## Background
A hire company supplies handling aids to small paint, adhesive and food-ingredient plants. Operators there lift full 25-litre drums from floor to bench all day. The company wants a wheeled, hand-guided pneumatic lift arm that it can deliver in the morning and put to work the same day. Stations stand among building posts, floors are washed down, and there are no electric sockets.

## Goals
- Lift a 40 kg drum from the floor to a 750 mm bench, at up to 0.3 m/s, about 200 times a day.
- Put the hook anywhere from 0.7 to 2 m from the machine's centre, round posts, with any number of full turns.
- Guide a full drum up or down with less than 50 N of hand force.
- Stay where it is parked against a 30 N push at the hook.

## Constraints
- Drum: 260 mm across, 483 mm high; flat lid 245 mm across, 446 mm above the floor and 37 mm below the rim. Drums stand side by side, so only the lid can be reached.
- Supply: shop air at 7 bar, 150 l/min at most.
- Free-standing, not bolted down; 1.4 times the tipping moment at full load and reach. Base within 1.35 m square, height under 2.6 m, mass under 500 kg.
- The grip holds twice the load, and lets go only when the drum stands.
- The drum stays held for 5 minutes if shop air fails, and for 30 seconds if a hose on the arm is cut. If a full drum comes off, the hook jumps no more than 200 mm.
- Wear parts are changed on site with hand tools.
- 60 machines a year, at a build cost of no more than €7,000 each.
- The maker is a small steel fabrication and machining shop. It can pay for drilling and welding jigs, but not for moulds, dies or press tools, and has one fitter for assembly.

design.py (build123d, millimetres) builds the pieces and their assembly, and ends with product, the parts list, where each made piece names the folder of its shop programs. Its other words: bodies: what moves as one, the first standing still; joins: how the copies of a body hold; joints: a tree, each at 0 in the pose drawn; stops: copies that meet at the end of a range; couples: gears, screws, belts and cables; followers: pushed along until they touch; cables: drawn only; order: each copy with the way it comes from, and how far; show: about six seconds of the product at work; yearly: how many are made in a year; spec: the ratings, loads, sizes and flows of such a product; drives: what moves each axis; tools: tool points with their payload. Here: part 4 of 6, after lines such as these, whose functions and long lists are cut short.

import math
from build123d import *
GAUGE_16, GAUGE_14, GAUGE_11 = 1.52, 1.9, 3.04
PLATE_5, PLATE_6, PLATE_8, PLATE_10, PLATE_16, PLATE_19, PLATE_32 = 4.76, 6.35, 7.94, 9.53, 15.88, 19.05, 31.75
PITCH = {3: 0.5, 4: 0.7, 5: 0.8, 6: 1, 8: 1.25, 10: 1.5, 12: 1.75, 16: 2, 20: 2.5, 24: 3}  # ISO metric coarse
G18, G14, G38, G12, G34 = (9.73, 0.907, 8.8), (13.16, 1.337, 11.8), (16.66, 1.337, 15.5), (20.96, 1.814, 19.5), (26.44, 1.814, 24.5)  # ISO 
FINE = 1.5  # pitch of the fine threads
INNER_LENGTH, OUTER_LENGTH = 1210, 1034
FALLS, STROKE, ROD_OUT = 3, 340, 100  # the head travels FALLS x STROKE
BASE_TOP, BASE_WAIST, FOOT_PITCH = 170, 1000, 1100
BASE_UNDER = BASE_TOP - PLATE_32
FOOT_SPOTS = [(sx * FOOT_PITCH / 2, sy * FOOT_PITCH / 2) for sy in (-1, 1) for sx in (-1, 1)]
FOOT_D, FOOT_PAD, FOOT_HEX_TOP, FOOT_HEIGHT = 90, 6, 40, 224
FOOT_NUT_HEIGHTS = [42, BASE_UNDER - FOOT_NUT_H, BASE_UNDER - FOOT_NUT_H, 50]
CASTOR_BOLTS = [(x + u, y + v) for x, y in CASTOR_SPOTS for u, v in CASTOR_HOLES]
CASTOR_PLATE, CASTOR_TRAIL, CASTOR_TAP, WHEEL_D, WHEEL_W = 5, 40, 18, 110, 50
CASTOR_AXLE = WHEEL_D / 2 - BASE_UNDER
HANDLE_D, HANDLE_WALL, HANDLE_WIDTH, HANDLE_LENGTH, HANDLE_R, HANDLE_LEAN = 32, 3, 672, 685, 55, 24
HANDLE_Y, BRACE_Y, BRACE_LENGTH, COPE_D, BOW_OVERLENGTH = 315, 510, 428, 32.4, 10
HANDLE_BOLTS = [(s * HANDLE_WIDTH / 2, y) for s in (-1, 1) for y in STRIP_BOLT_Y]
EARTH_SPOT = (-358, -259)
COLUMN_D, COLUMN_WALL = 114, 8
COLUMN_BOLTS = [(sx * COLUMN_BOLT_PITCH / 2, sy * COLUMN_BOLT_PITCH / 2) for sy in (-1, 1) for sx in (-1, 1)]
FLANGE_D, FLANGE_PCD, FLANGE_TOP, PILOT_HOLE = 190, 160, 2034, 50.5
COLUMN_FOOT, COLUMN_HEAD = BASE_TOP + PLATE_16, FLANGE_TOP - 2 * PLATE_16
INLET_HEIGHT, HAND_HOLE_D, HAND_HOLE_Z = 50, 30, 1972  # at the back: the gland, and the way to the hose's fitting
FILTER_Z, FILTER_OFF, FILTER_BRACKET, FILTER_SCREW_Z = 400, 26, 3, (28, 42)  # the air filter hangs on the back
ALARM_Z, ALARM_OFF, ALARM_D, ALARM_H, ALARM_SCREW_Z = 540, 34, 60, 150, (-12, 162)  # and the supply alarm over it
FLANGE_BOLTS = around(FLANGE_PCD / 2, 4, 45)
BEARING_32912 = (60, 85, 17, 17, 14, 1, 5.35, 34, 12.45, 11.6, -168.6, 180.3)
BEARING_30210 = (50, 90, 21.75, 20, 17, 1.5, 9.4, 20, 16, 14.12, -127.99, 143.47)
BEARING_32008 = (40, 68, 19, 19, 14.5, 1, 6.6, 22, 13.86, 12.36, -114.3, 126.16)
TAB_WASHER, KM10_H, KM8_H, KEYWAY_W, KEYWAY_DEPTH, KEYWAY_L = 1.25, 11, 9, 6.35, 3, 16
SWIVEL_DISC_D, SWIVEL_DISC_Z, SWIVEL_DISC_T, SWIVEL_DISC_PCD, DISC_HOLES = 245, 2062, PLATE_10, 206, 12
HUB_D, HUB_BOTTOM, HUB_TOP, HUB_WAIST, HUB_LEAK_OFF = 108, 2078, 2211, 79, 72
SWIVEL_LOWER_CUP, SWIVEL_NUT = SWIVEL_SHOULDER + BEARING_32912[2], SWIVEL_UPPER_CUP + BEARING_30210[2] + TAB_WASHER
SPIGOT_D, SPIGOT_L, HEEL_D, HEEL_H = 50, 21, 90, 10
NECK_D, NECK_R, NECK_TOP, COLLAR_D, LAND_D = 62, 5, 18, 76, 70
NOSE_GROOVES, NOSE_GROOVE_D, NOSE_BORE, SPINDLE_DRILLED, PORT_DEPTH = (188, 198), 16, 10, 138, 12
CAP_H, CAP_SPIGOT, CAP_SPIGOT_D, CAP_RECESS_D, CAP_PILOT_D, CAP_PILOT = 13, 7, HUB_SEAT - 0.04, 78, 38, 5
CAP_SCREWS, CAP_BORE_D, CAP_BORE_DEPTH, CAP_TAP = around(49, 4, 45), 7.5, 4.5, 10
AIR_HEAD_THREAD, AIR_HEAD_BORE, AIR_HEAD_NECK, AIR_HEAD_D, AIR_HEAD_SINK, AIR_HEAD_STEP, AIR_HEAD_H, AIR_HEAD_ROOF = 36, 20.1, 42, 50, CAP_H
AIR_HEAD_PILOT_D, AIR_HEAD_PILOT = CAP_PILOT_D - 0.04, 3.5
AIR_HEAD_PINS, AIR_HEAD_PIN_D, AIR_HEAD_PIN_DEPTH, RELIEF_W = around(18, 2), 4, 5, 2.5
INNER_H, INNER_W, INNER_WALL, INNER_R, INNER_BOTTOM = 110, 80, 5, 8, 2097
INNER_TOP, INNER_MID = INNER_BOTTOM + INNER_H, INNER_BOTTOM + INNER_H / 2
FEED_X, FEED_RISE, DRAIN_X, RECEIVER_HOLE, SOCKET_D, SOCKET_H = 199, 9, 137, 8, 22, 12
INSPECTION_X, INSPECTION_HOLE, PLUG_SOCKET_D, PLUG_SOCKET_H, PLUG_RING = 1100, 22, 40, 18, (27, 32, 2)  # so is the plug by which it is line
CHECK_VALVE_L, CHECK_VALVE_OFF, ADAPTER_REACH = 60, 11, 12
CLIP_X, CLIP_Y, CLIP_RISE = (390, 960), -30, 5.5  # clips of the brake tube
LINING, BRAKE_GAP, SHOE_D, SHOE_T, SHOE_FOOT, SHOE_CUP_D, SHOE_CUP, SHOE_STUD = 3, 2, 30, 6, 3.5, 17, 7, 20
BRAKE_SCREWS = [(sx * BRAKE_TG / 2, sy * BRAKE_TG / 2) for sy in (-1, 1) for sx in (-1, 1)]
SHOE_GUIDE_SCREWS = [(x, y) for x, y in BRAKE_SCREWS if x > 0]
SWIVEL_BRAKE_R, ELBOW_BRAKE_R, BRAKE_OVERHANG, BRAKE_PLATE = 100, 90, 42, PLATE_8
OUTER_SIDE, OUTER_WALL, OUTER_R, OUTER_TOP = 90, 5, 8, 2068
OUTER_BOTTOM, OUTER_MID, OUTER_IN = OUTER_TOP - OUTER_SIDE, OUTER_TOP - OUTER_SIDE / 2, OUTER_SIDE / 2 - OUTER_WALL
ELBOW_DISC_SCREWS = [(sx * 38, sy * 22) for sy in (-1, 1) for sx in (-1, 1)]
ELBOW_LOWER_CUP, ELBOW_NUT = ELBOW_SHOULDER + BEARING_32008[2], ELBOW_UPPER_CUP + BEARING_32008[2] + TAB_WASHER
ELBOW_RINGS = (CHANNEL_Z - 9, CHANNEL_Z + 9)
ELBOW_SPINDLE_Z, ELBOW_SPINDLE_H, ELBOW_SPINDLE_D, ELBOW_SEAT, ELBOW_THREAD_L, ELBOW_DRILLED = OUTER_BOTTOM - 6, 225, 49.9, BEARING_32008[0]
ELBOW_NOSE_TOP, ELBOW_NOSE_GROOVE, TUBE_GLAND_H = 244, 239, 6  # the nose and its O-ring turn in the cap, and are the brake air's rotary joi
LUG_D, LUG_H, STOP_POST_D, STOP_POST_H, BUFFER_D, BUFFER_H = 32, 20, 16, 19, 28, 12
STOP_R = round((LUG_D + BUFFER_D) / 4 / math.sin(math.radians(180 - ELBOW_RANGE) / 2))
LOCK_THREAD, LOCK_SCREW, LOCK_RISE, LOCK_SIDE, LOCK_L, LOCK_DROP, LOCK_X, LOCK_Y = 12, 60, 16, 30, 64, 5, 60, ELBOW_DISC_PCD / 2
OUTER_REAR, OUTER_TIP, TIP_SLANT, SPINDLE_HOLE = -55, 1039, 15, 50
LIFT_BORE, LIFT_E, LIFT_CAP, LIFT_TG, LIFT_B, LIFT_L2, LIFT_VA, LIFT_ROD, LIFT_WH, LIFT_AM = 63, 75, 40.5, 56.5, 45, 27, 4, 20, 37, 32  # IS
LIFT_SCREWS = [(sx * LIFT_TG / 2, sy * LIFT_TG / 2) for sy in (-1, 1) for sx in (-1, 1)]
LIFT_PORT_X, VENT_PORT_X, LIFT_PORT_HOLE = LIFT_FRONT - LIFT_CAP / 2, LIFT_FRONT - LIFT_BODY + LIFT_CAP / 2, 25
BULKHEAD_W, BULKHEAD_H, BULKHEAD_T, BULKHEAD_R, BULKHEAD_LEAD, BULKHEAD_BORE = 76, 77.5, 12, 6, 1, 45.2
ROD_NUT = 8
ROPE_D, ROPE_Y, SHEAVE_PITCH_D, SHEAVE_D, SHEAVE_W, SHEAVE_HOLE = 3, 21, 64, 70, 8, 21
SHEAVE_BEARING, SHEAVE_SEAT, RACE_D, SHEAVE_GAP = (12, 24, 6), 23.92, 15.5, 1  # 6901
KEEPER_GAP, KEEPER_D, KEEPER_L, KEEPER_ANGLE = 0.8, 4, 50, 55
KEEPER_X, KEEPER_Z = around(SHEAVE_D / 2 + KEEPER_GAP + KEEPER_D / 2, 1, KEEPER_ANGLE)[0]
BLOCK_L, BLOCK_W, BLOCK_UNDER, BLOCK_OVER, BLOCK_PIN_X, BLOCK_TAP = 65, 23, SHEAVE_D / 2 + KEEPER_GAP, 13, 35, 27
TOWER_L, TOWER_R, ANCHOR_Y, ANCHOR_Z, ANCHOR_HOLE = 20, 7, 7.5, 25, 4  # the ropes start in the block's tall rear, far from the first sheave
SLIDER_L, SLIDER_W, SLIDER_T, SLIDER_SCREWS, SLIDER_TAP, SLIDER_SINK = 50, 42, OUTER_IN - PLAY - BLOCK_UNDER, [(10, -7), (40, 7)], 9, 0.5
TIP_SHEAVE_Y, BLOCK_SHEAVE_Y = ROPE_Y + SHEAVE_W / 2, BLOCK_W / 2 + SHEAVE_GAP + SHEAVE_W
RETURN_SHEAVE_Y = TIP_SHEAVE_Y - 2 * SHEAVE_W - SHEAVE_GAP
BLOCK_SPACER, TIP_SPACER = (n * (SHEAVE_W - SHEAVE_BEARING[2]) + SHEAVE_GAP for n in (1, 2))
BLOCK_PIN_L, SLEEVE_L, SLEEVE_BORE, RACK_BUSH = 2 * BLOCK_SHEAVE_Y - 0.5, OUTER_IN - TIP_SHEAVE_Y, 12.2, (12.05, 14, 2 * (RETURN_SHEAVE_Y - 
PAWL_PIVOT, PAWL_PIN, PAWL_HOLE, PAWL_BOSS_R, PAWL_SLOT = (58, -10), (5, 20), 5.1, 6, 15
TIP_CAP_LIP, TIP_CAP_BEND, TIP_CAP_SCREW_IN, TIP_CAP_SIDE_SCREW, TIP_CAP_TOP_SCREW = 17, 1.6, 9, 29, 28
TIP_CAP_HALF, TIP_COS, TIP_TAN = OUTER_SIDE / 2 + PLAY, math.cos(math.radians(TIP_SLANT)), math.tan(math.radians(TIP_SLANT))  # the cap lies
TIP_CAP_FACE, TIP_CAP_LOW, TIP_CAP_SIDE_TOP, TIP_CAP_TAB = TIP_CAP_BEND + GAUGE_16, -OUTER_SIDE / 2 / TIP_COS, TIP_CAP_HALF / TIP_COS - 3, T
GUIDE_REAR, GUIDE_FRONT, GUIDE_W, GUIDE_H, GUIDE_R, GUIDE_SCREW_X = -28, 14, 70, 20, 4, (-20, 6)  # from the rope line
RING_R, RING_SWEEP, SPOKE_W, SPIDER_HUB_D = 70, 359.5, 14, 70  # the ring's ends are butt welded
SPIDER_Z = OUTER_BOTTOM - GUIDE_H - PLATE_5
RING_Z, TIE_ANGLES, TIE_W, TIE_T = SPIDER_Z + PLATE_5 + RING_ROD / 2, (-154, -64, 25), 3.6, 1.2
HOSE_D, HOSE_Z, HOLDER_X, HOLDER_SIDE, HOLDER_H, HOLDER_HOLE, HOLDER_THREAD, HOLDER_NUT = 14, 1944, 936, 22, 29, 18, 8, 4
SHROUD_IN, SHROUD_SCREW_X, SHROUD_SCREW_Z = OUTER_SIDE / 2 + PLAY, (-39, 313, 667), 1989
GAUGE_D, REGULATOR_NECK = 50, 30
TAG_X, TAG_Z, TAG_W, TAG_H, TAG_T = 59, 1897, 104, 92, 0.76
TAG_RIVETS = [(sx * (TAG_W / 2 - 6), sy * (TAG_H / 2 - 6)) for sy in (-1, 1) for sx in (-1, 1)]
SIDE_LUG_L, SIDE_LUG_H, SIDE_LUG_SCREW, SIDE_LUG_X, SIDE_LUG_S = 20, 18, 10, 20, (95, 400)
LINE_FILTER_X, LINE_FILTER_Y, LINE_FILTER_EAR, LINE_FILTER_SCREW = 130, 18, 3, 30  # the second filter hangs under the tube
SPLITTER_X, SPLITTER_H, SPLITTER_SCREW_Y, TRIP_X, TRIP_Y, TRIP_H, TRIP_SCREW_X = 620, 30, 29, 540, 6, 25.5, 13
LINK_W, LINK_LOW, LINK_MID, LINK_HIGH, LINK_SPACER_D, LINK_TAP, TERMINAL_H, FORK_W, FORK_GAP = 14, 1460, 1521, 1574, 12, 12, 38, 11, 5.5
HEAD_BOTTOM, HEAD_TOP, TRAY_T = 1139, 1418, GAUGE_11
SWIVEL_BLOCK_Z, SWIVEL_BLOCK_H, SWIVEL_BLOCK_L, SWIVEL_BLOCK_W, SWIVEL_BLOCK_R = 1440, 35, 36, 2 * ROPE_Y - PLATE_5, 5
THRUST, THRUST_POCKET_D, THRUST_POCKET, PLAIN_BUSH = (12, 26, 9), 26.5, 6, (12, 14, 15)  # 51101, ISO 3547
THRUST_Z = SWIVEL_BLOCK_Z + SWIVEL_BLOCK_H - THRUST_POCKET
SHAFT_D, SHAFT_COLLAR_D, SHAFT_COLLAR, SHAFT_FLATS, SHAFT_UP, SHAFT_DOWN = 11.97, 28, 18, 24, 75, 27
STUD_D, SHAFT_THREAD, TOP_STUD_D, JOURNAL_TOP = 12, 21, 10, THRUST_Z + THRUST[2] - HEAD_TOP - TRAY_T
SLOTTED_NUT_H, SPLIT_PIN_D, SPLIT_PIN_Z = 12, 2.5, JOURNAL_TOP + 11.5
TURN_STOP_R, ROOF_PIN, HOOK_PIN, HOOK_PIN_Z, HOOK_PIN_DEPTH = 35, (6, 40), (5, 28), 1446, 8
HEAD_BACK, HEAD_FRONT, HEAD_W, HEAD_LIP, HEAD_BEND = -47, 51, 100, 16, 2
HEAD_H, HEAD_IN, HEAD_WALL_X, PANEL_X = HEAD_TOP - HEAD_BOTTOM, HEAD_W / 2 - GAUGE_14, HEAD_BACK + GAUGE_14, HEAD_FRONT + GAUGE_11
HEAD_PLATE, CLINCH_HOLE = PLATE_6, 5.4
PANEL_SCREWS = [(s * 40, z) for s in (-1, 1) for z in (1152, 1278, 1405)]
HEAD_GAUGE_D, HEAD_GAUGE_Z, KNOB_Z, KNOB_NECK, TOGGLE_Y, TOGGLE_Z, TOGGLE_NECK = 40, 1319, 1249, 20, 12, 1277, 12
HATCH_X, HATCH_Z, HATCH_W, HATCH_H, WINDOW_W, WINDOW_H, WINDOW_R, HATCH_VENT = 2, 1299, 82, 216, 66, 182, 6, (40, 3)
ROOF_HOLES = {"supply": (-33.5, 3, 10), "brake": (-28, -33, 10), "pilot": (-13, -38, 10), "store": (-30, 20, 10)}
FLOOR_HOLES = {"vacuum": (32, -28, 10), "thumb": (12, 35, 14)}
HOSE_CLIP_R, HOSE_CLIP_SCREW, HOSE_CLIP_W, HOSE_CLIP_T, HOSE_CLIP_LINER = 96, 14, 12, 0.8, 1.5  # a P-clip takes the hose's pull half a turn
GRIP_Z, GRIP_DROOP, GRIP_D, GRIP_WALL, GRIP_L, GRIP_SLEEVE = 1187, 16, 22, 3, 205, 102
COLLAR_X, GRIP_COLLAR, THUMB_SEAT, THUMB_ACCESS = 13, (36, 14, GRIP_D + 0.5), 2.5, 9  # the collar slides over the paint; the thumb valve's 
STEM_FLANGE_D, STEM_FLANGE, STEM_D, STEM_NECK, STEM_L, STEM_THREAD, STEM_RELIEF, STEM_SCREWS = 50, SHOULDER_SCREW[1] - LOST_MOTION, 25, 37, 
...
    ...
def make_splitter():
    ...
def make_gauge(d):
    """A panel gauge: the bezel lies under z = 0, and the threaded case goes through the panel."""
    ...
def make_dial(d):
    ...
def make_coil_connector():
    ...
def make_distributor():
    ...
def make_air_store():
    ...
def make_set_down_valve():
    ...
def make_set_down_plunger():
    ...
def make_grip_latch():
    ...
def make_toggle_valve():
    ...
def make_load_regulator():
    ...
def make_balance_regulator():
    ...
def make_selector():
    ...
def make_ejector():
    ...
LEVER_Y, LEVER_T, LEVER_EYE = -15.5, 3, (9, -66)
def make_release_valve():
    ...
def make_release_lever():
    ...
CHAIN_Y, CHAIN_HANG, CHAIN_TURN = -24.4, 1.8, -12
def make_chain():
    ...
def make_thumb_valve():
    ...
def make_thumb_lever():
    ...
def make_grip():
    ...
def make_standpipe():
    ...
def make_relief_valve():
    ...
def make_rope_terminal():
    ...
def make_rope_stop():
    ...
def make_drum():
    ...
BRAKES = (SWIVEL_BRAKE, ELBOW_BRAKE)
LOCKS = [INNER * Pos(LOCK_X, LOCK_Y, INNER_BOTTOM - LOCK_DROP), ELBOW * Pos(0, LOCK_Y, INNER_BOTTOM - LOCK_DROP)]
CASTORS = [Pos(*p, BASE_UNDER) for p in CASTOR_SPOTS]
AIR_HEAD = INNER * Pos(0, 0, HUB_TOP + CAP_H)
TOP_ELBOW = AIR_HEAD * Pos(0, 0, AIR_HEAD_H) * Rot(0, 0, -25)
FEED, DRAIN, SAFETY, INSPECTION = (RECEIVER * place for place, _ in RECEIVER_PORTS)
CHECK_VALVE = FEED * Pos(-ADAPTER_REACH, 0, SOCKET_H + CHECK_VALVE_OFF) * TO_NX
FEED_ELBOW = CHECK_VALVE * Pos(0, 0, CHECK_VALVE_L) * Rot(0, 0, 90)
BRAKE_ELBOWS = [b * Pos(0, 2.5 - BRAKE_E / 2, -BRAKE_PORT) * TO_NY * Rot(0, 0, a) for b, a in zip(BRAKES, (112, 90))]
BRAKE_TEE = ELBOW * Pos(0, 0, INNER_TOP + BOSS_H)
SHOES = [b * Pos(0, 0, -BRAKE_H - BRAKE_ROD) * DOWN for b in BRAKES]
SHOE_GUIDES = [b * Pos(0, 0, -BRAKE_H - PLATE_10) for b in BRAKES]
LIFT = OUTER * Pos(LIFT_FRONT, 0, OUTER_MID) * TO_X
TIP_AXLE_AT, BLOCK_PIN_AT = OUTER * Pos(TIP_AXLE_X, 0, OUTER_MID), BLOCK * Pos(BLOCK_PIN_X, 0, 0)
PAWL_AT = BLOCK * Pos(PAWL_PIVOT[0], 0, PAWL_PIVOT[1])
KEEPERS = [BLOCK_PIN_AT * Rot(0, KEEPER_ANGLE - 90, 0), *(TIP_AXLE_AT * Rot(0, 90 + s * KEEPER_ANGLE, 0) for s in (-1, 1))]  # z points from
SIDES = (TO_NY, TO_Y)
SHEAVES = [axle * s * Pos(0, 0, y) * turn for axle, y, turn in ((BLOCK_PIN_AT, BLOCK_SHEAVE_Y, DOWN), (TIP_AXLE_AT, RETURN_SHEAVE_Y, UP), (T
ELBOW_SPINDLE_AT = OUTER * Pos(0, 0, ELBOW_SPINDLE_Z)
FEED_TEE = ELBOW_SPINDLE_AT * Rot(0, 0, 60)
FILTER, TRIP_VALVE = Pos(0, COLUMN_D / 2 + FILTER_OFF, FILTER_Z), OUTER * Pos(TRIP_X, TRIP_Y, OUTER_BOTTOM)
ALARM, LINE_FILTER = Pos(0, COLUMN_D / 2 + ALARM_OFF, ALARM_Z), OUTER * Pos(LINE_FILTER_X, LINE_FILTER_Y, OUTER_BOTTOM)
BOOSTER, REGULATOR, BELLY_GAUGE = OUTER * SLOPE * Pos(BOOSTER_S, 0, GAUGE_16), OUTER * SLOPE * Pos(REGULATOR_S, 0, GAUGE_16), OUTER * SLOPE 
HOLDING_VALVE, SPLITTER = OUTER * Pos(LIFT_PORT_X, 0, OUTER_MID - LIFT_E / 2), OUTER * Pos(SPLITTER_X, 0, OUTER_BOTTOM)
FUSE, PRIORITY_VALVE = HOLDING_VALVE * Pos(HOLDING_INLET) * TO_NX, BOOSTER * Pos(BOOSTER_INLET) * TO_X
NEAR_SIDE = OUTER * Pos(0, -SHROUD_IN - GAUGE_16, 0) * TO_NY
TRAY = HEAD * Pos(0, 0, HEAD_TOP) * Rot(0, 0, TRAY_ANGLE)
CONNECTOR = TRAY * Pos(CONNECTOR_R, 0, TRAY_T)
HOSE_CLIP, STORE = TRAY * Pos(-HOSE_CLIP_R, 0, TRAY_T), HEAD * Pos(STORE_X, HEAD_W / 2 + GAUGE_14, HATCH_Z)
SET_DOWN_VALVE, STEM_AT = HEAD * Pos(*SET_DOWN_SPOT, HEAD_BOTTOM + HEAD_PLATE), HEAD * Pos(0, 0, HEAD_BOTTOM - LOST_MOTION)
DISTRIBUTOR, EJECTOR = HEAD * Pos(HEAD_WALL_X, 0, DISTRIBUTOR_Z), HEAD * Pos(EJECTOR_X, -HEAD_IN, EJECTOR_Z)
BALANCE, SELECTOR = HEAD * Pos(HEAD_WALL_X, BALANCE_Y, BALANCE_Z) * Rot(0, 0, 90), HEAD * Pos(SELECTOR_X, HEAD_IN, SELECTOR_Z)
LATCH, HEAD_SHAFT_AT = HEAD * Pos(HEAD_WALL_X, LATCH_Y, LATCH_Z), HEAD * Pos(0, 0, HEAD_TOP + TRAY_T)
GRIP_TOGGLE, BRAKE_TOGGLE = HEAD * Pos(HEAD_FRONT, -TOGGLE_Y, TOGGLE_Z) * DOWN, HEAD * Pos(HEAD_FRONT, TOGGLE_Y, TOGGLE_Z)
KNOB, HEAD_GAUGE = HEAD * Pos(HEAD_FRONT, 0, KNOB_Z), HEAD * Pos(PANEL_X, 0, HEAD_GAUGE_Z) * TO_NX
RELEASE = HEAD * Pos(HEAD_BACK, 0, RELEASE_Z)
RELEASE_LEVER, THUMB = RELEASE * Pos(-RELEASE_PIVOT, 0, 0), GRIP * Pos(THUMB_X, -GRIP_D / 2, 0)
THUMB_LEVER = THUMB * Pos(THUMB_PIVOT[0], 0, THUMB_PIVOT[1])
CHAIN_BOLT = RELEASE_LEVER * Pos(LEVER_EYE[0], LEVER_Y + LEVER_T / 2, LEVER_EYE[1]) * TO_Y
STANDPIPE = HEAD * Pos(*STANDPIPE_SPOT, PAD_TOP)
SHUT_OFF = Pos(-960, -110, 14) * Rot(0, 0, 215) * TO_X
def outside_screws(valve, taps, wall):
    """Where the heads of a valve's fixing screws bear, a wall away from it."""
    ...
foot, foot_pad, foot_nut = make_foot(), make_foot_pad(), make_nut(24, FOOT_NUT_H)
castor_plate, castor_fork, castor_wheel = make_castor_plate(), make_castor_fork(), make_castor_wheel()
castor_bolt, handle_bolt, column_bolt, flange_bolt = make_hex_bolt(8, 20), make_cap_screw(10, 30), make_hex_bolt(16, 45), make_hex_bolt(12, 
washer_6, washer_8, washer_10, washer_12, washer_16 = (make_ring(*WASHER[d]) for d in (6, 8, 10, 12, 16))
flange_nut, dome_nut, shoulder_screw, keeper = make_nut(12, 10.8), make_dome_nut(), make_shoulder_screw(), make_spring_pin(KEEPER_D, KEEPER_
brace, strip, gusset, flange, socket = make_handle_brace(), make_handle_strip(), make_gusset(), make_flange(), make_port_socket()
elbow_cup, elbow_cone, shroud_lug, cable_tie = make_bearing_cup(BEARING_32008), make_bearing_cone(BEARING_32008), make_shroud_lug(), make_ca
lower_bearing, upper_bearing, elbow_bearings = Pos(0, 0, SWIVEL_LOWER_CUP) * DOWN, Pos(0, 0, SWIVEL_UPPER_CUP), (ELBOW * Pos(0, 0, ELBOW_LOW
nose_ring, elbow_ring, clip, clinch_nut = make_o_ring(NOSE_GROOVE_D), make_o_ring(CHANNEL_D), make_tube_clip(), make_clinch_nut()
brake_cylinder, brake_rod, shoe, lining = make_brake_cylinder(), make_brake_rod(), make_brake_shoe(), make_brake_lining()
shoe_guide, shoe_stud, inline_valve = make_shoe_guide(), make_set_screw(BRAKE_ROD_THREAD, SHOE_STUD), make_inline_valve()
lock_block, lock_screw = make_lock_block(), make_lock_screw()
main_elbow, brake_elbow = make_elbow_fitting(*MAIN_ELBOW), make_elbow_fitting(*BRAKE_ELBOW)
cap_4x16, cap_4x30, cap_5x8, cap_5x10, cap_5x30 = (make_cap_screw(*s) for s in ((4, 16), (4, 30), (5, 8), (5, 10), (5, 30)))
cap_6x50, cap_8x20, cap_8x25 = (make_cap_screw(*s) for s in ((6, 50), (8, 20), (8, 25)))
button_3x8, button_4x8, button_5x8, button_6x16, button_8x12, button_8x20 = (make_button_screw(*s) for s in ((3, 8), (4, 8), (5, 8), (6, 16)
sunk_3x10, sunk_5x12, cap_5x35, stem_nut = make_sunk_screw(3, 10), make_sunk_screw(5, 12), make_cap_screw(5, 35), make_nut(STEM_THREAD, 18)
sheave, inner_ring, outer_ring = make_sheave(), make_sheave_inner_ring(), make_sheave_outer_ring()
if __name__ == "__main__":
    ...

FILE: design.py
    block_spacer, tip_spacer = (make_ring(12.05, RACE_D, length) for length in (BLOCK_SPACER, TIP_SPACER))
    grommet, bush, rope_stop, rivet, post = make_grommet(10), make_rope_bush(), make_rope_stop(), make_blind_rivet(), make_post()
    link, terminal, link_bolt, terminal_bolt, lock_nut_6 = make_rope_link(), make_rope_terminal(), make_hex_bolt(6, 16), make_hex_bolt(6, 20), make_lock_nut(6)
    holder_nut, toggle, toggle_nut = make_nut(HOLDER_THREAD, HOLDER_NUT), make_toggle_valve(), make_nut(TOGGLE_NECK, 2.5, 15)
    strip_top = BASE_TOP + PLATE_8

    assembly = Compound(children=[
        Pos(0, 0, BASE_UNDER) * make_base_plate(),  # Base plate-1
        Pos(*EARTH_SPOT, BASE_TOP) * make_button_screw(10, 16),  # Earth screw-1
        *[Pos(*p) * foot for p in FOOT_SPOTS],  # Levelling foot
        *[Pos(*p) * foot_pad for p in FOOT_SPOTS],  # Foot pad
        *[Pos(*p, z) * foot_nut for p, z in zip(FOOT_SPOTS, FOOT_NUT_HEIGHTS)],  # Foot nut
        *[c * castor_plate for c in CASTORS],  # Castor plate
        *[c * castor_fork for c in CASTORS],  # Castor fork
        *[c * Pos(0, -CASTOR_TRAIL, CASTOR_AXLE) * TO_X * castor_wheel for c in CASTORS],  # Castor wheel
        *[Pos(*p, BASE_UNDER - CASTOR_PLATE) * DOWN * castor_bolt for p in CASTOR_BOLTS],  # Castor bolt
        *[Pos(s * HANDLE_WIDTH / 2, HANDLE_Y, BASE_TOP) * strip for s in (-1, 1)],  # Handle strip
        Pos(0, HANDLE_Y, strip_top) * Rot(90 - HANDLE_LEAN, 0, 0) * make_handle_bow(),  # Handle bow-1
        *[Pos(s * HANDLE_WIDTH / 2, BRACE_Y, strip_top) * brace for s in (-1, 1)],  # Handle brace
        *[Pos(*p, strip_top) * washer_10 for p in HANDLE_BOLTS],  # Handle washer
        *[Pos(*p, strip_top + WASHER[10][2]) * handle_bolt for p in HANDLE_BOLTS],  # Handle bolt
        Pos(0, 0, BASE_TOP) * make_column_plate(),  # Column plate-1
        Pos(0, 0, COLUMN_FOOT) * make_column_tube(),  # Column tube-1
        *[Rot(0, 0, 45 + 90 * k) * Pos(COLUMN_D / 2, PLATE_8 / 2, COLUMN_FOOT) * TO_NY * gusset for k in range(4)],  # Gusset
        Pos(0, 0, COLUMN_HEAD) * flange,  # Column flange-1
        *[Pos(*p, COLUMN_FOOT) * washer_16 for p in COLUMN_BOLTS],  # Column washer
        *[Pos(*p, COLUMN_FOOT + WASHER[16][2]) * column_bolt for p in COLUMN_BOLTS],  # Column bolt
        Pos(0, COLUMN_D / 2, COLUMN_FOOT + INLET_HEIGHT) * TO_Y * make_gland(),  # Hose gland-1
        Pos(0, COLUMN_D / 2, HAND_HOLE_Z) * TO_Y * make_blanking_plug(),  # Blanking plug-1
        FILTER * make_filter(),  # Air filter-1
        *[FILTER * Pos(0, FILTER_BRACKET - FILTER_OFF, z) * TO_Y * cap_5x10 for z in FILTER_SCREW_Z],  # Filter screw
        ALARM * make_supply_alarm(),  # Supply alarm-1
        *[ALARM * Pos(0, FILTER_BRACKET - ALARM_OFF, z) * TO_Y * cap_5x10 for z in ALARM_SCREW_Z],  # Alarm screw
        SHUT_OFF * make_shut_off_valve(),  # Shut-off valve-1
        Pos(0, 0, FLANGE_TOP - PLATE_16) * flange,  # Spindle flange-1
        Pos(0, 0, FLANGE_TOP) * make_swivel_spindle(),  # Swivel spindle-1
        Pos(0, 0, SWIVEL_DISC_Z) * make_swivel_disc(),  # Swivel disc-1
        Pos(0, 0, FLANGE_TOP - SPIGOT_L) * DOWN * make_inlet_fitting(),  # Inlet fitting-1
        *[Pos(*p, COLUMN_HEAD) * DOWN * flange_bolt for p in FLANGE_BOLTS],  # Flange bolt
        *[Pos(*p, FLANGE_TOP) * washer_12 for p in FLANGE_BOLTS],  # Flange washer
        *[Pos(*p, FLANGE_TOP + WASHER[12][2]) * flange_nut for p in FLANGE_BOLTS],  # Flange nut
        lower_bearing * make_bearing_cup(BEARING_32912),  # Swivel lower cup-1
        lower_bearing * make_bearing_cone(BEARING_32912),  # Swivel lower cone-1
        upper_bearing * make_bearing_cup(BEARING_30210),  # Swivel bearing cup-1
        upper_bearing * make_bearing_cone(BEARING_30210),  # Swivel bearing cone-1
        Pos(0, 0, HUB_BOTTOM) * make_shaft_seal(LAND_D, BEARING_32912[1]),  # Swivel seal-1
        Pos(0, 0, SWIVEL_NUT - TAB_WASHER) * make_tab_washer(BEARING_30210[0], 70),  # Swivel tab washer-1
        Pos(0, 0, SWIVEL_NUT) * make_shaft_nut(BEARING_30210[0], 70, KM10_H),  # Swivel nut-1
        *[Pos(0, 0, FLANGE_TOP + z) * nose_ring for z in NOSE_GROOVES],  # Swivel O-ring

        INNER * Pos(0, 0, HUB_BOTTOM) * make_hub(),  # Hub-1
        INNER * Pos(0, 0, INNER_MID) * make_inner_tube(),  # Inner tube-1
        ELBOW * Pos(0, 0, INNER_BOTTOM) * make_elbow_housing(),  # Elbow housing-1
        *[place * socket for place in (FEED, DRAIN, SAFETY)],  # Port socket
        INSPECTION * make_plug_socket(),  # Plug socket-1
        RECEIVER * Pos(INNER_LENGTH - STOP_R, 0, -INNER_H / 2 - LUG_H) * make_stop_lug(),  # Stop lug-1
        SWIVEL_BRAKE * make_swivel_brake_plate(),  # Swivel brake plate-1
        ELBOW_BRAKE * make_elbow_brake_plate(),  # Elbow brake plate-1
        ELBOW_BRAKE * Pos(INNER_W / 2 - ELBOW_BRAKE_R, PLATE_6 / 2, BRAKE_PLATE) * TO_NY * make_brake_rib(),  # Brake rib-1
        *[place * lock_block for place in LOCKS],  # Lock block
        *[place * Pos(0, 0, LOCK_SIDE + LOCK_RISE) * lock_screw for place in LOCKS],  # Lock screw
        INNER * Pos(0, 0, HUB_TOP) * make_hub_cap(),  # Hub cap-1
        *[INNER * Pos(*p, HUB_TOP + CAP_H - CAP_BORE_DEPTH) * cap_4x16 for p in CAP_SCREWS],  # Hub cap screw
        AIR_HEAD * make_air_swivel_head(),  # Air swivel head-1
        TOP_ELBOW * main_elbow,  # Swivel air elbow-1
        FEED * Pos(0, 0, SOCKET_H) * make_angle_adapter(),  # Angle adapter-1
        CHECK_VALVE * make_check_valve(),  # Check valve-1
        FEED_ELBOW * main_elbow,  # Feed elbow-1
        DRAIN * Pos(0, 0, SOCKET_H) * make_drain_cock(),  # Drain cock-1
        SAFETY * Pos(0, 0, SOCKET_H) * make_safety_valve(),  # Safety valve-1
        INSPECTION * Pos(0, 0, PLUG_SOCKET_H) * make_ring(*PLUG_RING),  # Plug ring-1
        INSPECTION * Pos(0, 0, PLUG_SOCKET_H + PLUG_RING[2]) * make_screw_plug(),  # Inspection plug-1
        *[b * brake_cylinder for b in BRAKES],  # Brake cylinder
        *[b * brake_rod for b in BRAKES],  # Brake rod
        *[s * shoe for s in SHOES],  # Brake shoe
        *[s * Pos(0, 0, SHOE_T - 0.5) * shoe_stud for s in SHOES],  # Shoe stud
        *[g * shoe_guide for g in SHOE_GUIDES],  # Shoe guide
        *[g * Pos(*p) * DOWN * button_8x20 for g in SHOE_GUIDES for p in SHOE_GUIDE_SCREWS],  # Shoe guide screw
        *[s * Pos(0, 0, SHOE_T) * lining for s in SHOES],  # Brake lining
        *[b * Pos(*p, BRAKE_PLATE) * washer_8 for b in BRAKES for p in BRAKE_SCREWS],  # Brake washer
        *[b * Pos(*p, BRAKE_PLATE + WASHER[8][2]) * cap_8x20 for b in BRAKES for p in BRAKE_SCREWS],  # Brake screw
        *[place * brake_elbow for place in BRAKE_ELBOWS],  # Brake elbow
        *[b * elbow_cup for b in elbow_bearings],  # Elbow bearing cup
        *[b * elbow_cone for b in elbow_bearings],  # Elbow bearing cone
        ELBOW * Pos(0, 0, INNER_BOTTOM) * make_shaft_seal(ELBOW_SPINDLE_D, BEARING_32008[1]),  # Elbow seal-1
        ELBOW * Pos(0, 0, INNER_TOP) * make_elbow_cap(),  # Elbow cap-1
        BRAKE_TEE * make_brake_tee(),  # Brake tee-1
        *[RECEIVER * Pos(x, CLIP_Y, INNER_H / 2) * clip for x in CLIP_X],  # Tube clip

        OUTER * Pos(0, 0, OUTER_MID) * make_outer_tube(),  # Outer tube-1
        OUTER * Pos(OUTER_REAR, 0, OUTER_MID) * TO_X * make_outer_end_plate(),  # Outer end plate-1
        ELBOW_SPINDLE_AT * make_elbow_spindle(),  # Elbow spindle-1
        *[OUTER * Pos(0, 0, z) * elbow_ring for z in ELBOW_RINGS],  # Elbow O-ring
        OUTER * Pos(0, 0, ELBOW_NUT - TAB_WASHER) * make_tab_washer(BEARING_32008[0], 58),  # Elbow tab washer-1
        OUTER * Pos(0, 0, ELBOW_NUT) * make_shaft_nut(BEARING_32008[0], 58, KM8_H),  # Elbow nut-1
        ELBOW_SPINDLE_AT * Pos(0, 0, ELBOW_NOSE_GROOVE) * nose_ring,  # Brake O-ring-1
        ELBOW_SPINDLE_AT * Pos(0, 0, ELBOW_NOSE_TOP) * make_tube_gland(),  # Tube gland-1
        FEED_TEE * make_feed_tee(),  # Feed tee-1
        OUTER * Pos(0, 0, OUTER_TOP) * make_elbow_disc(),  # Elbow disc-1
        *[OUTER * Pos(*p, OUTER_TOP + PLATE_6) * sunk_5x12 for p in ELBOW_DISC_SCREWS],  # Disc screw
        OUTER * Pos(STOP_R, 0, OUTER_TOP) * make_stop_post(),  # Stop post-1
        OUTER * Pos(STOP_R, 0, OUTER_TOP + PLATE_6) * make_buffer(),  # Elbow buffer-1
        LIFT * make_lift_cylinder(),  # Lift cylinder-1
        LIFT * Pos(0, 0, ROD_OUT) * make_lift_rod(),  # Lift rod-1
        OUTER * Pos(VENT_PORT_X, 0, OUTER_MID - LIFT_E / 2) * DOWN * make_breather(),  # Breather-1
        LINE_FILTER * make_line_filter(),  # Line filter-1
        *[LINE_FILTER * Pos(s * LINE_FILTER_SCREW, 0, -LINE_FILTER_EAR) * DOWN * cap_5x8 for s in (-1, 1)],  # Line filter screw
        LIFT * make_bulkhead(),  # Bulkhead-1
        *[LIFT * Pos(*p, BULKHEAD_T) * cap_8x25 for p in LIFT_SCREWS],  # Cylinder screw
        *[OUTER * Pos(*p, z) * turn * button_6x16 for z, turn in ((OUTER_TOP, UP), (OUTER_BOTTOM, DOWN)) for p in BULKHEAD_SCREWS],  # Bulkhead screw
        BLOCK * TO_NX * make_nut(16, ROD_NUT),  # Rod nut-1
        BLOCK * make_sheave_block(),  # Sheave block-1
        BLOCK * DOWN * Pos(0, 0, BLOCK_UNDER) * make_slider(),  # Slider-1
        *[BLOCK * Pos(*p, SLIDER_SINK - BLOCK_UNDER - SLIDER_T) * DOWN * sunk_3x10 for p in SLIDER_SCREWS],  # Slider screw
        PAWL_AT * Pos(0, PLATE_5 / 2, 0) * TO_NY * make_catch_pawl(),  # Catch pawl-1
        PAWL_AT * Pos(0, PAWL_PIN[1] / 2, 0) * TO_NY * make_dowel(*PAWL_PIN),  # Pawl pin-1
        TIP_AXLE_AT * Pos(0, PLATE_5 / 2, 0) * TO_NY * make_catch_rack(),  # Catch rack-1
        TIP_AXLE_AT * Pos(0, RACK_BUSH[2] / 2, 0) * TO_NY * make_ring(*RACK_BUSH),  # Rack bush-1
        *[k * Pos(0, KEEPER_L / 2, math.hypot(KEEPER_X, KEEPER_Z)) * TO_Y * keeper for k in KEEPERS],  # Rope keeper
        *[BLOCK * Pos(0, s * ANCHOR_Y, ANCHOR_Z) * TO_NX * rope_stop for s in (-1, 1)],  # Rope stop
        BLOCK_PIN_AT * TO_Y * make_block_pin(),  # Block pin-1
        TIP_AXLE_AT * TO_Y * make_tip_axle(),  # Tip axle-1
        *[s * sheave for s in SHEAVES],  # Sheave
        *[s * outer_ring for s in SHEAVES],  # Sheave bearing outer ring
        *[s * inner_ring for s in SHEAVES],  # Sheave bearing inner ring
        *[BLOCK_PIN_AT * s * Pos(0, 0, BLOCK_W / 2) * block_spacer for s in SIDES],  # Block spacer
        *[BLOCK_PIN_AT * s * Pos(0, 0, BLOCK_SHEAVE_Y) * button_8x12 for s in SIDES],  # Pin screw
        *[TIP_AXLE_AT * s * Pos(0, 0, y) * tip_spacer for y in (RACK_BUSH[2] / 2, RETURN_SHEAVE_Y + SHEAVE_BEARING[2]) for s in SIDES],  # Tip spacer
        TIP_AXLE_AT * TO_NY * Pos(0, 0, TIP_SHEAVE_Y) * make_axle_sleeve(),  # Axle sleeve-1
        TIP_AXLE_AT * TO_NY * Pos(0, 0, OUTER_SIDE / 2) * washer_8,  # Axle washer-1
        TIP_AXLE_AT * TO_NY * Pos(0, 0, OUTER_SIDE / 2 + WASHER[8][2]) * make_button_screw(8, 16),  # Axle screw-1
        OUTER * TIP * make_tip_cap(),  # Tip cap-1
        *[OUTER * Pos(x, 0, OUTER_MID + z) * s * Pos(0, 0, TIP_CAP_HALF + GAUGE_16) * button_5x8 for s in SIDES for x, z in TIP_SIDE_SCREWS],  # Tip cap screw
        *[OUTER * Pos(*p, OUTER_MID + TIP_CAP_HALF + GAUGE_16) * button_5x8 for p in TIP_TOP_SCREWS],  # Tip cap screw
        OUTER * TIP * TO_X * Pos(0, 0, TIP_CAP_FACE) * make_cap_screw(6, 8),  # Sight hole screw-1
        OUTER * TIP * Pos(TIP_CAP_BEND, 0, 0) * TO_NX * make_nut(6, 5.2),  # Sight hole nut-1
        HEAD * Pos(0, 0, OUTER_BOTTOM - GUIDE_H) * make_rope_guide(),  # Rope guide-1
        HEAD * Pos(0, 0, SPIDER_Z) * make_ring_spider(),  # Ring spider-1
        HEAD * Pos(0, 0, RING_Z) * make_tip_ring(),  # Tip ring-1
        *[HEAD * Rot(0, 0, a) * Pos(RING_R, 0, RING_Z) * cable_tie for a in TIE_ANGLES],  # Cable tie
        *[HEAD * Pos(0, s * ROPE_Y, SPIDER_Z) * bush for s in (-1, 1)],  # Rope bush
        *[HEAD * Pos(x, 0, SPIDER_Z) * DOWN * cap_5x30 for x in GUIDE_SCREW_X],  # Guide screw
        OUTER * Pos(HOLDER_X, 0, HOSE_Z) * make_hose_holder(),  # Hose holder-1
        OUTER * Pos(HOLDER_X - HOLDER_SIDE / 2, 0, HOSE_Z) * TO_NX * make_holder_sleeve(),  # Holder sleeve-1
        OUTER * Pos(HOLDER_X, 0, OUTER_BOTTOM + OUTER_WALL + 0.5) * make_stud(HOLDER_THREAD, 30),  # Holder stud-1
        *[OUTER * Pos(HOLDER_X, 0, z) * holder_nut for z in (OUTER_BOTTOM - HOLDER_NUT, HOSE_Z + HOLDER_H - HOLDER_SIDE / 2)],  # Holder nut
        HOLDING_VALVE * make_holding_valve(),  # Holding valve-1
        FUSE * inline_valve,  # Flow fuse-1
        TRIP_VALVE * make_trip_valve(),  # Trip valve-1
        *[TRIP_VALVE * Pos(s * TRIP_SCREW_X, 0, -TRIP_H) * DOWN * cap_4x30 for s in (-1, 1)],  # Trip valve screw
        SPLITTER * make_splitter(),  # Hose splitter-1
        *[SPLITTER * Pos(0, s * SPLITTER_SCREW_Y, -SPLITTER_H) * DOWN * cap_5x35 for s in (-1, 1)],  # Splitter screw
        OUTER * Pos(0, 0, OUTER_MID) * make_shroud_belly(),  # Shroud belly-1
        OUTER * Pos(0, -SHROUD_IN, OUTER_MID) * TO_NY * make_shroud_near_side(),  # Shroud near side-1
        OUTER * Pos(0, SHROUD_IN + GAUGE_16, OUTER_MID) * TO_NY * make_shroud_far_side(),  # Shroud far side-1
        *[OUTER * Pos(x, 0, SHROUD_SCREW_Z) * s * Pos(0, 0, SHROUD_IN + GAUGE_16) * button_5x8 for s in SIDES for x in SHROUD_SCREW_X],  # Shroud screw
        *[OUTER * lug * TO_NY * shroud_lug for lug in SIDE_LUGS],  # Shroud lug
        *[OUTER * lug * Pos(0, GAUGE_16, SIDE_LUG_SCREW) * TO_Y * button_5x8 for lug in SIDE_LUGS],  # Shroud screw
        NEAR_SIDE * Pos(TAG_X, TAG_Z) * make_rating_plate(),  # Rating plate-1

        *[NEAR_SIDE * Pos(TAG_X + x, TAG_Z + z, TAG_T) * rivet for x, z in TAG_RIVETS],  # Plate rivet
        BOOSTER * make_booster(),  # Lift regulator-1
        *[BOOSTER * Pos(*p, -GAUGE_16) * DOWN * dome_nut for p in BOOSTER_STUDS],  # Lift regulator nut
        PRIORITY_VALVE * inline_valve,  # Priority valve-1
        REGULATOR * make_main_regulator(),  # Main regulator-1
        REGULATOR * Pos(0, 0, -2 * GAUGE_16) * make_regulator_flange(),  # Main regulator flange-1
        REGULATOR * Pos(0, 0, -2 * GAUGE_16) * DOWN * make_nut(REGULATOR_NECK, 5, 36),  # Main regulator nut-1
        BELLY_GAUGE * make_gauge(GAUGE_D),  # Pressure gauge-1
        BELLY_GAUGE * make_dial(GAUGE_D),  # Pressure gauge dial-1
        BELLY_GAUGE * Pos(0, 0, GAUGE_16) * make_nut(GAUGE_D, 5, 55),  # Pressure gauge nut-1

        *[HEAD * Pos(0, s * ROPE_Y, LINK_HIGH) * terminal for s in (-1, 1)],  # Rope terminal
        *[HEAD * Pos(0, s * ROPE_Y + PLATE_5 / 2, LINK_LOW) * TO_NY * link for s in (-1, 1)],  # Rope link
        *[HEAD * Pos(0, 0, LINK_HIGH) * s * Pos(0, 0, ROPE_Y + FORK_W / 2) * terminal_bolt for s in SIDES],  # Terminal bolt
        *[HEAD * Pos(0, 0, LINK_HIGH) * s * Pos(0, 0, ROPE_Y - FORK_W / 2) * DOWN * lock_nut_6 for s in SIDES],  # Terminal nut
        HEAD * Pos(0, 0, LINK_MID) * TO_Y * make_link_spacer(),  # Link spacer-1
        *[HEAD * Pos(0, 0, z) * s * Pos(0, 0, ROPE_Y + PLATE_5 / 2) * washer_6 for z in (LINK_LOW, LINK_MID) for s in SIDES],  # Link washer
        *[HEAD * Pos(0, 0, z) * s * Pos(0, 0, ROPE_Y + PLATE_5 / 2 + WASHER[6][2]) * link_bolt for z in (LINK_LOW, LINK_MID) for s in SIDES],  # Link bolt
        HEAD * Pos(0, 0, SWIVEL_BLOCK_Z) * make_swivel_block(),  # Swivel block-1
        HEAD * Pos(0, 0, SWIVEL_BLOCK_Z) * make_ring(*PLAIN_BUSH),  # Swivel bush-1
        HEAD * Pos(HOOK_PIN_DEPTH - SWIVEL_BLOCK_L / 2, 0, HOOK_PIN_Z) * TO_X * Rot(0, 0, 90) * make_spring_pin(*HOOK_PIN),  # Hook pin-1
        HEAD * Pos(TURN_STOP_R, 0, HEAD_TOP - HEAD_PLATE + ROOF_PIN[1]) * Rot(0, 0, 90) * make_spring_pin(*ROOF_PIN),  # Roof pin-1
        HEAD * Pos(0, 0, THRUST_Z) * make_thrust_housing_washer(),  # Thrust housing washer-1
        HEAD * Pos(0, 0, THRUST_Z) * make_thrust_balls(),  # Thrust balls-1
        HEAD * Pos(0, 0, THRUST_Z) * make_thrust_shaft_washer(),  # Thrust shaft washer-1
        HEAD_SHAFT_AT * make_head_shaft(),  # Head shaft-1
        HEAD_SHAFT_AT * Pos(0, 0, JOURNAL_TOP) * make_ring(*WASHER[TOP_STUD_D]),  # Shaft washer-1
        HEAD_SHAFT_AT * Pos(0, 0, JOURNAL_TOP + WASHER[TOP_STUD_D][2]) * make_slotted_nut(),  # Slotted nut-1
        HEAD_SHAFT_AT * Pos(0, 0, SPLIT_PIN_Z) * make_split_pin(),  # Split pin-1
        HEAD * Pos(0, 0, HEAD_TOP - HEAD_PLATE) * DOWN * make_lock_nut(STUD_D),  # Shaft nut-1
        HEAD * Pos(0, 0, HEAD_BOTTOM) * make_head_cover(),  # Head cover-1
        HEAD * Pos(0, 0, HEAD_TOP - HEAD_PLATE) * make_head_roof(),  # Head roof-1
        HEAD * Pos(0, 0, HEAD_BOTTOM) * make_head_floor(),  # Head floor-1
        HEAD * Pos(0, PLATE_5 / 2, HEAD_BOTTOM + HEAD_PLATE) * TO_NY * make_grip_prop(),  # Grip prop-1
        GRIP * make_grip_tube(),  # Grip tube-1
        HEAD * Pos(HEAD_FRONT, 0, HEAD_BOTTOM) * Rot(90, 90, 0) * make_head_panel(),  # Head panel-1
        *[HEAD * Pos(HEAD_FRONT - GAUGE_14, *p) * TO_NX * clinch_nut for p in PANEL_SCREWS],  # Panel nut
        *[HEAD * Pos(PANEL_X, *p) * TO_X * button_4x8 for p in PANEL_SCREWS],  # Panel screw
        HEAD * Pos(HATCH_X, HEAD_W / 2 + GAUGE_14, HATCH_Z) * TO_NY * make_head_hatch(),  # Head hatch-1
        *[HEAD * Pos(x, HEAD_IN, z) * TO_NY * clinch_nut for x, z in HATCH_NUTS],  # Hatch nut
        *[HEAD * Pos(x, HEAD_W / 2 + GAUGE_14, z) * TO_Y * button_4x8 for x, z in HATCH_NUTS],  # Hatch screw
        STORE * make_air_store(),  # Air store-1
        *[place * button_4x8 for place in outside_screws(STORE, STORE_TAPS, GAUGE_14)],  # Store screw
        *[HEAD * Pos(x, y, HEAD_TOP - HEAD_PLATE) * grommet for x, y, _ in ROOF_HOLES.values()],  # Tube grommet
        HEAD * Pos(*FLOOR_HOLES["vacuum"][:2], HEAD_BOTTOM + HEAD_PLATE) * DOWN * grommet,  # Tube grommet-5
        HEAD * Pos(*FLOOR_HOLES["thumb"][:2], HEAD_BOTTOM + HEAD_PLATE) * DOWN * make_grommet(FLOOR_HOLES["thumb"][2]),  # Hose grommet-1
        TRAY * make_coil_tray(),  # Coil tray-1
        CONNECTOR * make_coil_connector(),  # Coil connector-1
        *[place * button_3x8 for place in outside_screws(CONNECTOR, CONNECTOR_TAPS, TRAY_T)],  # Connector screw
        HOSE_CLIP * make_hose_clip_band(),  # Hose clip band-1
        HOSE_CLIP * make_hose_clip_liner(),  # Hose clip liner-1
        HOSE_CLIP * Pos(HOSE_CLIP_SCREW, 0, 2 * HOSE_CLIP_T + 0.2) * button_5x8,  # Hose clip screw-1
        SET_DOWN_VALVE * make_set_down_valve(),  # Set-down valve-1
        SET_DOWN_VALVE * make_set_down_plunger(),  # Set-down plunger-1
        DISTRIBUTOR * make_distributor(),  # Distributor-1
        BALANCE * make_balance_regulator(),  # Empty regulator-1
        SELECTOR * make_selector(),  # Selector valve-1
        LATCH * make_grip_latch(),  # Grip latch-1
        EJECTOR * make_ejector(),  # Ejector-1
        RELEASE * make_release_valve(),  # Release valve-1
        *[place * button_4x8 for valve, taps in ((DISTRIBUTOR, DISTRIBUTOR_TAPS), (BALANCE, BALANCE_TAPS), (SELECTOR, SELECTOR_TAPS), (EJECTOR, EJECTOR_TAPS), (RELEASE, RELEASE_TAPS), (LATCH, LATCH_TAPS))
          for place in outside_screws(valve, taps, GAUGE_14)],  # Head valve screw
        RELEASE_LEVER * make_release_lever(),  # Release lever-1
        CHAIN_BOLT * make_hex_bolt(4, 20),  # Chain bolt-1
        CHAIN_BOLT * Pos(0, 0, -LEVER_T) * DOWN * make_nut(4, 3.2),  # Chain nut-1
        CHAIN_BOLT * Pos(0, 0, -14.5) * DOWN * make_lock_nut(4),  # Chain lock nut-1
        RELEASE_LEVER * Pos(LEVER_EYE[0], CHAIN_Y, LEVER_EYE[1] + CHAIN_HANG) * Rot(0, 0, CHAIN_TURN) * make_chain(),  # Pull chain-1
        *[place * toggle for place in (GRIP_TOGGLE, BRAKE_TOGGLE)],  # Toggle valve
        *[HEAD * Pos(PANEL_X, s * TOGGLE_Y, TOGGLE_Z) * TO_X * toggle_nut for s in (-1, 1)],  # Toggle nut
        KNOB * make_load_regulator(),  # Load regulator-1
        KNOB * Pos(GAUGE_11, 0, 0) * TO_X * make_nut(KNOB_NECK, 4, 24),  # Load regulator nut-1
        HEAD_GAUGE * make_gauge(HEAD_GAUGE_D),  # Vacuum gauge-1
        HEAD_GAUGE * make_dial(HEAD_GAUGE_D),  # Vacuum gauge dial-1
        HEAD_GAUGE * Pos(0, 0, GAUGE_11) * make_nut(HEAD_GAUGE_D, 5, 46),  # Vacuum gauge nut-1
        GRIP * Pos(COLLAR_X, 0, 0) * TO_X * make_grip_collar(),  # Grip collar-1
        GRIP * Pos(COLLAR_X, 0, GRIP_D / 2 + 16) * make_hex_bolt(6, 16),  # Collar screw-1
        GRIP * Pos(COLLAR_X, 0, GRIP_COLLAR[0] / 2) * make_nut(6, 5.2),  # Collar nut-1
        THUMB * make_thumb_valve(),  # Thumb valve-1
        THUMB_LEVER * make_thumb_lever(),  # Thumb lever-1
        *[place * cap_5x10 for place in outside_screws(THUMB, THUMB_TAPS, THUMB_SEAT)],  # Thumb valve screw
        GRIP * Pos(GRIP_SLEEVE, 0, 0) * TO_X * make_grip(),  # Grip-1

        STEM_AT * make_stem(),  # Stem-1
        STEM_AT * Pos(0, 0, -STEM_PIN_DEPTH) * make_dowel(*STEM_PIN),  # Stem pin-1
        *[HEAD * Pos(*p, HEAD_BOTTOM) * DOWN * shoulder_screw for p in STEM_SCREWS],  # Stem screw
        *[HEAD * place * stem_nut for place in (Pos(0, 0, TOOL_FLANGE_TOP), Pos(0, 0, TOOL_FLANGE_TOP - PLATE_10) * DOWN)],  # Stem nut
        HEAD * Pos(0, 0, TOOL_FLANGE_TOP - PLATE_10) * make_tool_flange(),  # Tool flange-1
        *[HEAD * Pos(*p, PAD_TOP) * post for p in TOOL_POSTS],  # Tool post
        *[HEAD * Pos(*p, TOOL_FLANGE_TOP) * washer_6 for p in TOOL_POSTS],  # Post washer
        *[HEAD * Pos(*p, TOOL_FLANGE_TOP + WASHER[6][2]) * cap_6x50 for p in TOOL_POSTS],  # Post screw
        HEAD * Pos(0, 0, PAD_TOP - PLATE_19) * make_pad_plate(),  # Pad plate-1
        HEAD * Pos(0, 0, PAD_TOP - PLATE_19 - PAD_SEAL) * make_pad_seal(),  # Pad seal-1
        HEAD * Pos(0, 0, LID_Z) * make_land_ring(),  # Land ring-1
        STANDPIPE * make_standpipe(),  # Vacuum tee-1
        HEAD * Pos(*RELIEF_SPOT, PAD_TOP) * make_relief_valve(),  # Vacuum relief valve-1
        HEAD * Pos(0, 0, DRUM_BOTTOM) * Rot(0, 0, DRUM_TURN) * make_drum(),  # Drum-1
    ])


# ================================================================ product: pieces
YELLOW, BLUE, RED, BLACK = "#e8bc28 paint", "#1257a8 paint", "#e0322a paint", "black paint"
ZINC, ALU, STAINLESS, NICKEL = "zinc steel", "aluminium", "stainless steel", "nickel"
S235, S355, DC01, CHROMOLY, FREE_CUTTING = "mild steel S235", "structural steel S355", "steel DC01", "alloy steel 42CrMo4", "free-cutting steel 11SMnPb30"
AL6061, AL5052, SS304, POM = "aluminium 6061-T6", "aluminium 5052-H32", "stainless steel 304", "acetal (POM)"


def thread(is_male, size, start, end):
    """size is a coarse diameter or (diameter, pitch); the ends are heights on the z axis, or points."""
    d, pitch = size[:2] if isinstance(size, tuple) else (size, PITCH[size])
    start, end = (tuple(p) if isinstance(p, (tuple, Vector)) else (0, 0, p) for p in (start, end))
    return {"male": is_male, "d": d, "pitch": pitch, "from": start, "to": end}


def male(size, start, end):
    return thread(True, size, start, end)


def female(size, start, end):
    return thread(False, size, start, end)


def made(material, finish, *names, **more):
    return {n: {"folder": n.lower().replace(" ", "_"), "material": material, "finish": finish, **more} for n in names}


def unit(name, material, finish, grams, *threads, **more):
    return {"bought": name, "material": material, "finish": finish, "grams": grams, **({"threads": list(threads)} if threads else {}), **more}


MADE = {
    **made(S235, BLUE, "Base plate", "Handle strip", "Handle bow", "Handle brace", "Rope link"),
    **made(S355, YELLOW, "Column plate", "Column tube", "Gusset", "Hub", "Elbow housing", "Stop lug", "Swivel brake plate", "Elbow brake plate", "Lock block"),
    **made(S355, YELLOW, "Inner tube", inside="grey paint"),
    **made(S355, YELLOW, "Outer tube", threads=[female(HOLDER_THREAD, (HOLDER_X, 0, -OUTER_SIDE / 2), (HOLDER_X, 0, -OUTER_IN))]),
    **made(S355, YELLOW, "Column flange", folder="flange"),
    **made(S355, ZINC, "Spindle flange", folder="flange"),
    **made(S355, ZINC, "Swivel spindle"),
    **made(S355, "bright steel", "Swivel disc", "Elbow disc"),  # the brake linings need bare steel
    **made(S355, YELLOW, "Elbow spindle"),
    **made(S355, ZINC, "Stop post"),
    **made("steel C45", ZINC, "Brake shoe"),
    **made("wear steel 450 HB", "blackened steel", "Catch rack", "Catch pawl"),
    **made(S235, YELLOW, "Port socket", "Plug socket", "Brake rib", "Outer end plate", "Shroud lug"),
    **made(AL6061, YELLOW, "Elbow cap"),
    **made(S235, YELLOW, "Hub cap", threads=[female((AIR_HEAD_THREAD, FINE), 0, CAP_H - CAP_PILOT)]),
    **made("brass C360", NICKEL, "Air swivel head", threads=[male((AIR_HEAD_THREAD, FINE), -AIR_HEAD_SINK, -AIR_HEAD_PILOT - RELIEF_W)]),
    **made(DC01, YELLOW, "Shroud belly", "Shroud near side", "Shroud far side"),
    **made(AL6061, ALU, "Bulkhead", "Sheave block", "Hose holder", "Pad plate", "Shoe guide"),
    **made(AL6061, BLUE, "Rope guide"),
    **made(AL5052, ALU, "Head panel", "Rating plate"),
    **made(POM, "white plastic", "Slider", "Sheave"),
    **made(POM, "black plastic", "Rope bush"),
    **made("steel C45", ZINC, "Block pin", "Swivel block"),
    **made(CHROMOLY, ZINC, "Tip axle"),
    **made(FREE_CUTTING, ZINC, "Axle sleeve", "Link spacer"),
    **made(FREE_CUTTING, RED, "Grip collar"),
    **made(SS304, STAINLESS, "Tip cap"),
    **made(S235, BLACK, "Ring spider", "Tip ring", "Coil tray"),
    **made(CHROMOLY, RED, "Head shaft", threads=[male(STUD_D, -SHAFT_DOWN, SHAFT_THREAD - SHAFT_DOWN), male(TOP_STUD_D, JOURNAL_TOP + RELIEF_W, SHAFT_UP)]),
    **made(S235, RED, "Head cover", "Head hatch", "Head roof", "Head floor", "Grip prop", "Grip tube"),
    **made("steel C45", ZINC, "Stem", threads=[male(STEM_THREAD, -STEM_L, -STEM_NECK - STEM_RELIEF)]),
    **made(S235, ZINC, "Tool flange"),
    **made("rubber NBR", "black rubber", "Land ring"),
    **made("foam", "black foam", "Pad seal"),
}

# class 8.8 or better; screws, brake shoes and the rod nut on all that moves or carries the load are set with medium thread-locker
FASTENERS = {
    "Foot nut": "ISO4032 M24", "Castor bolt": "ISO4017 M8x20", "Handle bolt": "ISO4762 M10x30", "Column washer": "ISO7089 M16", "Column bolt": "ISO4017 M16x45",
    "Flange bolt": "ISO4017 M12x55", "Flange washer": "ISO7089 M12", "Flange nut": "ISO4032 M12", "Hub cap screw": "ISO4762 M4x16",
    "Brake screw": "ISO4762 M8x20", "Disc screw": "ISO10642 M5x12", "Cylinder screw": "ISO4762 M8x25",
    "Bulkhead screw": "ISO7380 M6x16", "Rod nut": "ISO4035 M16x1.5", "Slider screw": "ISO10642 M3x10", "Pin screw": "ISO7380 M8x12", "Trip valve screw": "ISO4762 M4x30",
    "Axle screw": "ISO7380 M8x16", "Tip cap screw": "ISO7380 M5x8", "Sight hole screw": "ISO4762 M6x8", "Sight hole nut": "ISO4032 M6", "Guide screw": "ISO4762 M5x30",
    "Holder stud": "ROD M8x30", "Holder nut": "ISO4035 M8", "Splitter screw": "ISO4762 M5x35", "Shroud screw": "ISO7380 M5x8", "Lift regulator nut": "DIN1587 M5",
    "Terminal bolt": "ISO4017 M6x20", "Terminal nut": "ISO7040 M6", "Link washer": "ISO7089 M6", "Link bolt": "ISO4017 M6x16", "Shaft nut": "ISO7040 M12", "Panel screw": "ISO7380 M4x8",
    "Connector screw": "ISO7380 M3x8", "Head valve screw": "ISO7380 M4x8", "Thumb valve screw": "ISO4762 M5x10", "Stem nut": "ISO4032 M20",
    "Shaft washer": "ISO7089 M10", "Panel nut": "CLINCH M4", "Collar screw": "ISO4017 M6x16", "Collar nut": "ISO4032 M6", "Post washer": "ISO7089 M6", "Post screw": "ISO4762 M6x50",
    "Earth screw": "ISO7380 M10x16", "Filter screw": "ISO4762 M5x10", "Line filter screw": "ISO4762 M5x8", "Alarm screw": "ISO4762 M5x10", "Hatch nut": "CLINCH M4", "Hatch screw": "ISO7380 M4x8",
    "Handle washer": "ISO7089 M10", "Brake washer": "ISO7089 M8", "Shoe stud": "ISO4026 M10x20", "Shoe guide screw": "ISO7380 M8x20", "Axle washer": "ISO7089 M8", "Pawl pin": "ISO2338 5x20",
    "Store screw": "ISO7380 M4x8", "Hose clip screw": "ISO7380 M5x8", "Chain bolt": "ISO4017 M4x20", "Chain nut": "ISO4032 M4", "Chain lock nut": "ISO10511 M4",
}

FOOT, CASTOR = "levelling foot M24 x 200, 90 mm base with rubber pad, 2000 kg", "swivel castor 110 x 50, nylon wheel, plate 100 x 85, 400 kg"
TAPER_60, TAPER_50 = "taper roller bearing 32912, 60 x 85 x 17", "taper roller bearing 30210, 50 x 90 x 21.75"
TAPER_40, THRUST_12 = "taper roller bearing 32008, 40 x 68 x 19", "thrust ball bearing 51101, 12 x 26 x 9"
LIFT_CYLINDER, BRAKE_CYLINDER = "ISO 15552 air cylinder 63 x 340, low friction, cushioned, 1680 N pull at 6 bar", "ISO 21287 compact air cylinder 63 x 10, spring return, 1800 N at 6 bar"
RELEASE_VALVE, THUMB_VALVE = "lever vent valve, 6 mm, spring return, locked by a spring and unlocked by a pilot over 2 bar", "thumb-lever metering bleed valve, spring return"
SET_DOWN_UNIT, HOSE_CLIP_UNIT = "3/2 plunger air valve, normally shut, neck M10 x 1, 3 mm stroke, opens at 2 mm with 10 N", "P-clip 14 mm, band 12 wide, rubber-lined steel, M5"
BELLY_DIAL, HEAD_DIAL = "panel pressure gauge 50 mm, 0 to 10 bar", "panel vacuum gauge 40 mm, 0 to -1 bar"
TOGGLE_VALVE, LOAD_REGULATOR, MAIN_REGULATOR = "3/2 toggle air valve, panel neck M12 x 0.75, 4 mm", "miniature air regulator, 0 to 7 bar, panel neck M20 x 1", "air regulator G1/4, 0 to 8 bar, panel neck M30 x 1.5"
RACE, STEEL, BRASS, GROUND, VALVE_GREY = "bearing steel 100Cr6", "steel", "brass", "ground steel", "grey paint"

UNITS = {
    "Hose gland": {"bought": "GLAND M16"},
    "Blanking plug": unit("rubber blanking plug for a 30 mm hole", "rubber NBR", "black rubber", 6),
    "Tube clip": unit("self-adhesive clip for 8 mm tube", "PA6", "black plastic", 0.8),
    "Swivel O-ring": {"bought": "ORING 16x2.5", "material": "rubber NBR"},
    "Brake O-ring": {"bought": "ORING 16x2.5", "material": "rubber NBR"},
    "Elbow O-ring": {"bought": "ORING 36x2.5", "material": "rubber NBR"},
    "Sheave bearing outer ring": {"bought": "BEARING 6901"},
    "Sheave bearing inner ring": {"bought": "BEARING 6901"},
    "Levelling foot": unit(FOOT, STEEL, ZINC, 1150, male(24, FOOT_HEX_TOP, FOOT_HEIGHT)),
    "Foot pad": unit(FOOT, "rubber NBR", "black rubber", 45),
    "Castor plate": unit(CASTOR, STEEL, ZINC, 600),
    "Castor fork": unit(CASTOR, STEEL, ZINC, 550),
    "Castor wheel": unit(CASTOR, "PA6", "#e9e4d2 plastic", 420),
    "Shut-off valve": unit("slide shut-off air valve with coupler plug, 10 mm, venting", BRASS, NICKEL, 110),
    "Inlet fitting": unit("straight push-in fitting G3/8, 10 mm tube", BRASS, NICKEL, 30, male(G38, -8, 0)),
    "Swivel lower cup": unit(TAPER_60, RACE, GROUND, 85),
    "Swivel lower cone": unit(TAPER_60, RACE, GROUND, 195),
    "Swivel bearing cup": unit(TAPER_50, RACE, GROUND, 178),
    "Swivel bearing cone": unit(TAPER_50, RACE, GROUND, 362),
    "Swivel seal": unit("rotary shaft seal 70 x 85 x 8, DIN 3760", "rubber NBR", "black rubber", 24),
    "Swivel tab washer": unit("tab washer MB10, DIN 5406", STEEL, ZINC, 16),
    "Swivel nut": unit("shaft lock nut KM10, M50 x 1.5, DIN 981", STEEL, ZINC, 140, female((BEARING_30210[0], FINE), 0, KM10_H)),
    "Swivel air elbow": unit("push-in elbow G1/4, 10 mm tube", BRASS, "light grey plastic", 28, male(G14, -6, 0)),
    "Feed elbow": unit("push-in elbow G1/4, 10 mm tube", BRASS, "black plastic", 28, male(G14, -6, 0)),
    "Angle adapter": unit("angle adapter G1/4, both ends male", BRASS, NICKEL, 55, male(G14, -9, 0), male(G14, (-ADAPTER_REACH - 9, 0, CHECK_VALVE_OFF), (-ADAPTER_REACH, 0, CHECK_VALVE_OFF))),
    "Check valve": unit("air check valve G1/4, 10 bar", "aluminium", VALVE_GREY, 105, female(G14, 0, 11), female(G14, CHECK_VALVE_L, CHECK_VALVE_L - 11)),
    "Drain cock": unit("drain cock G1/4", BRASS, "brass", 22, male(G14, -8, 0)),
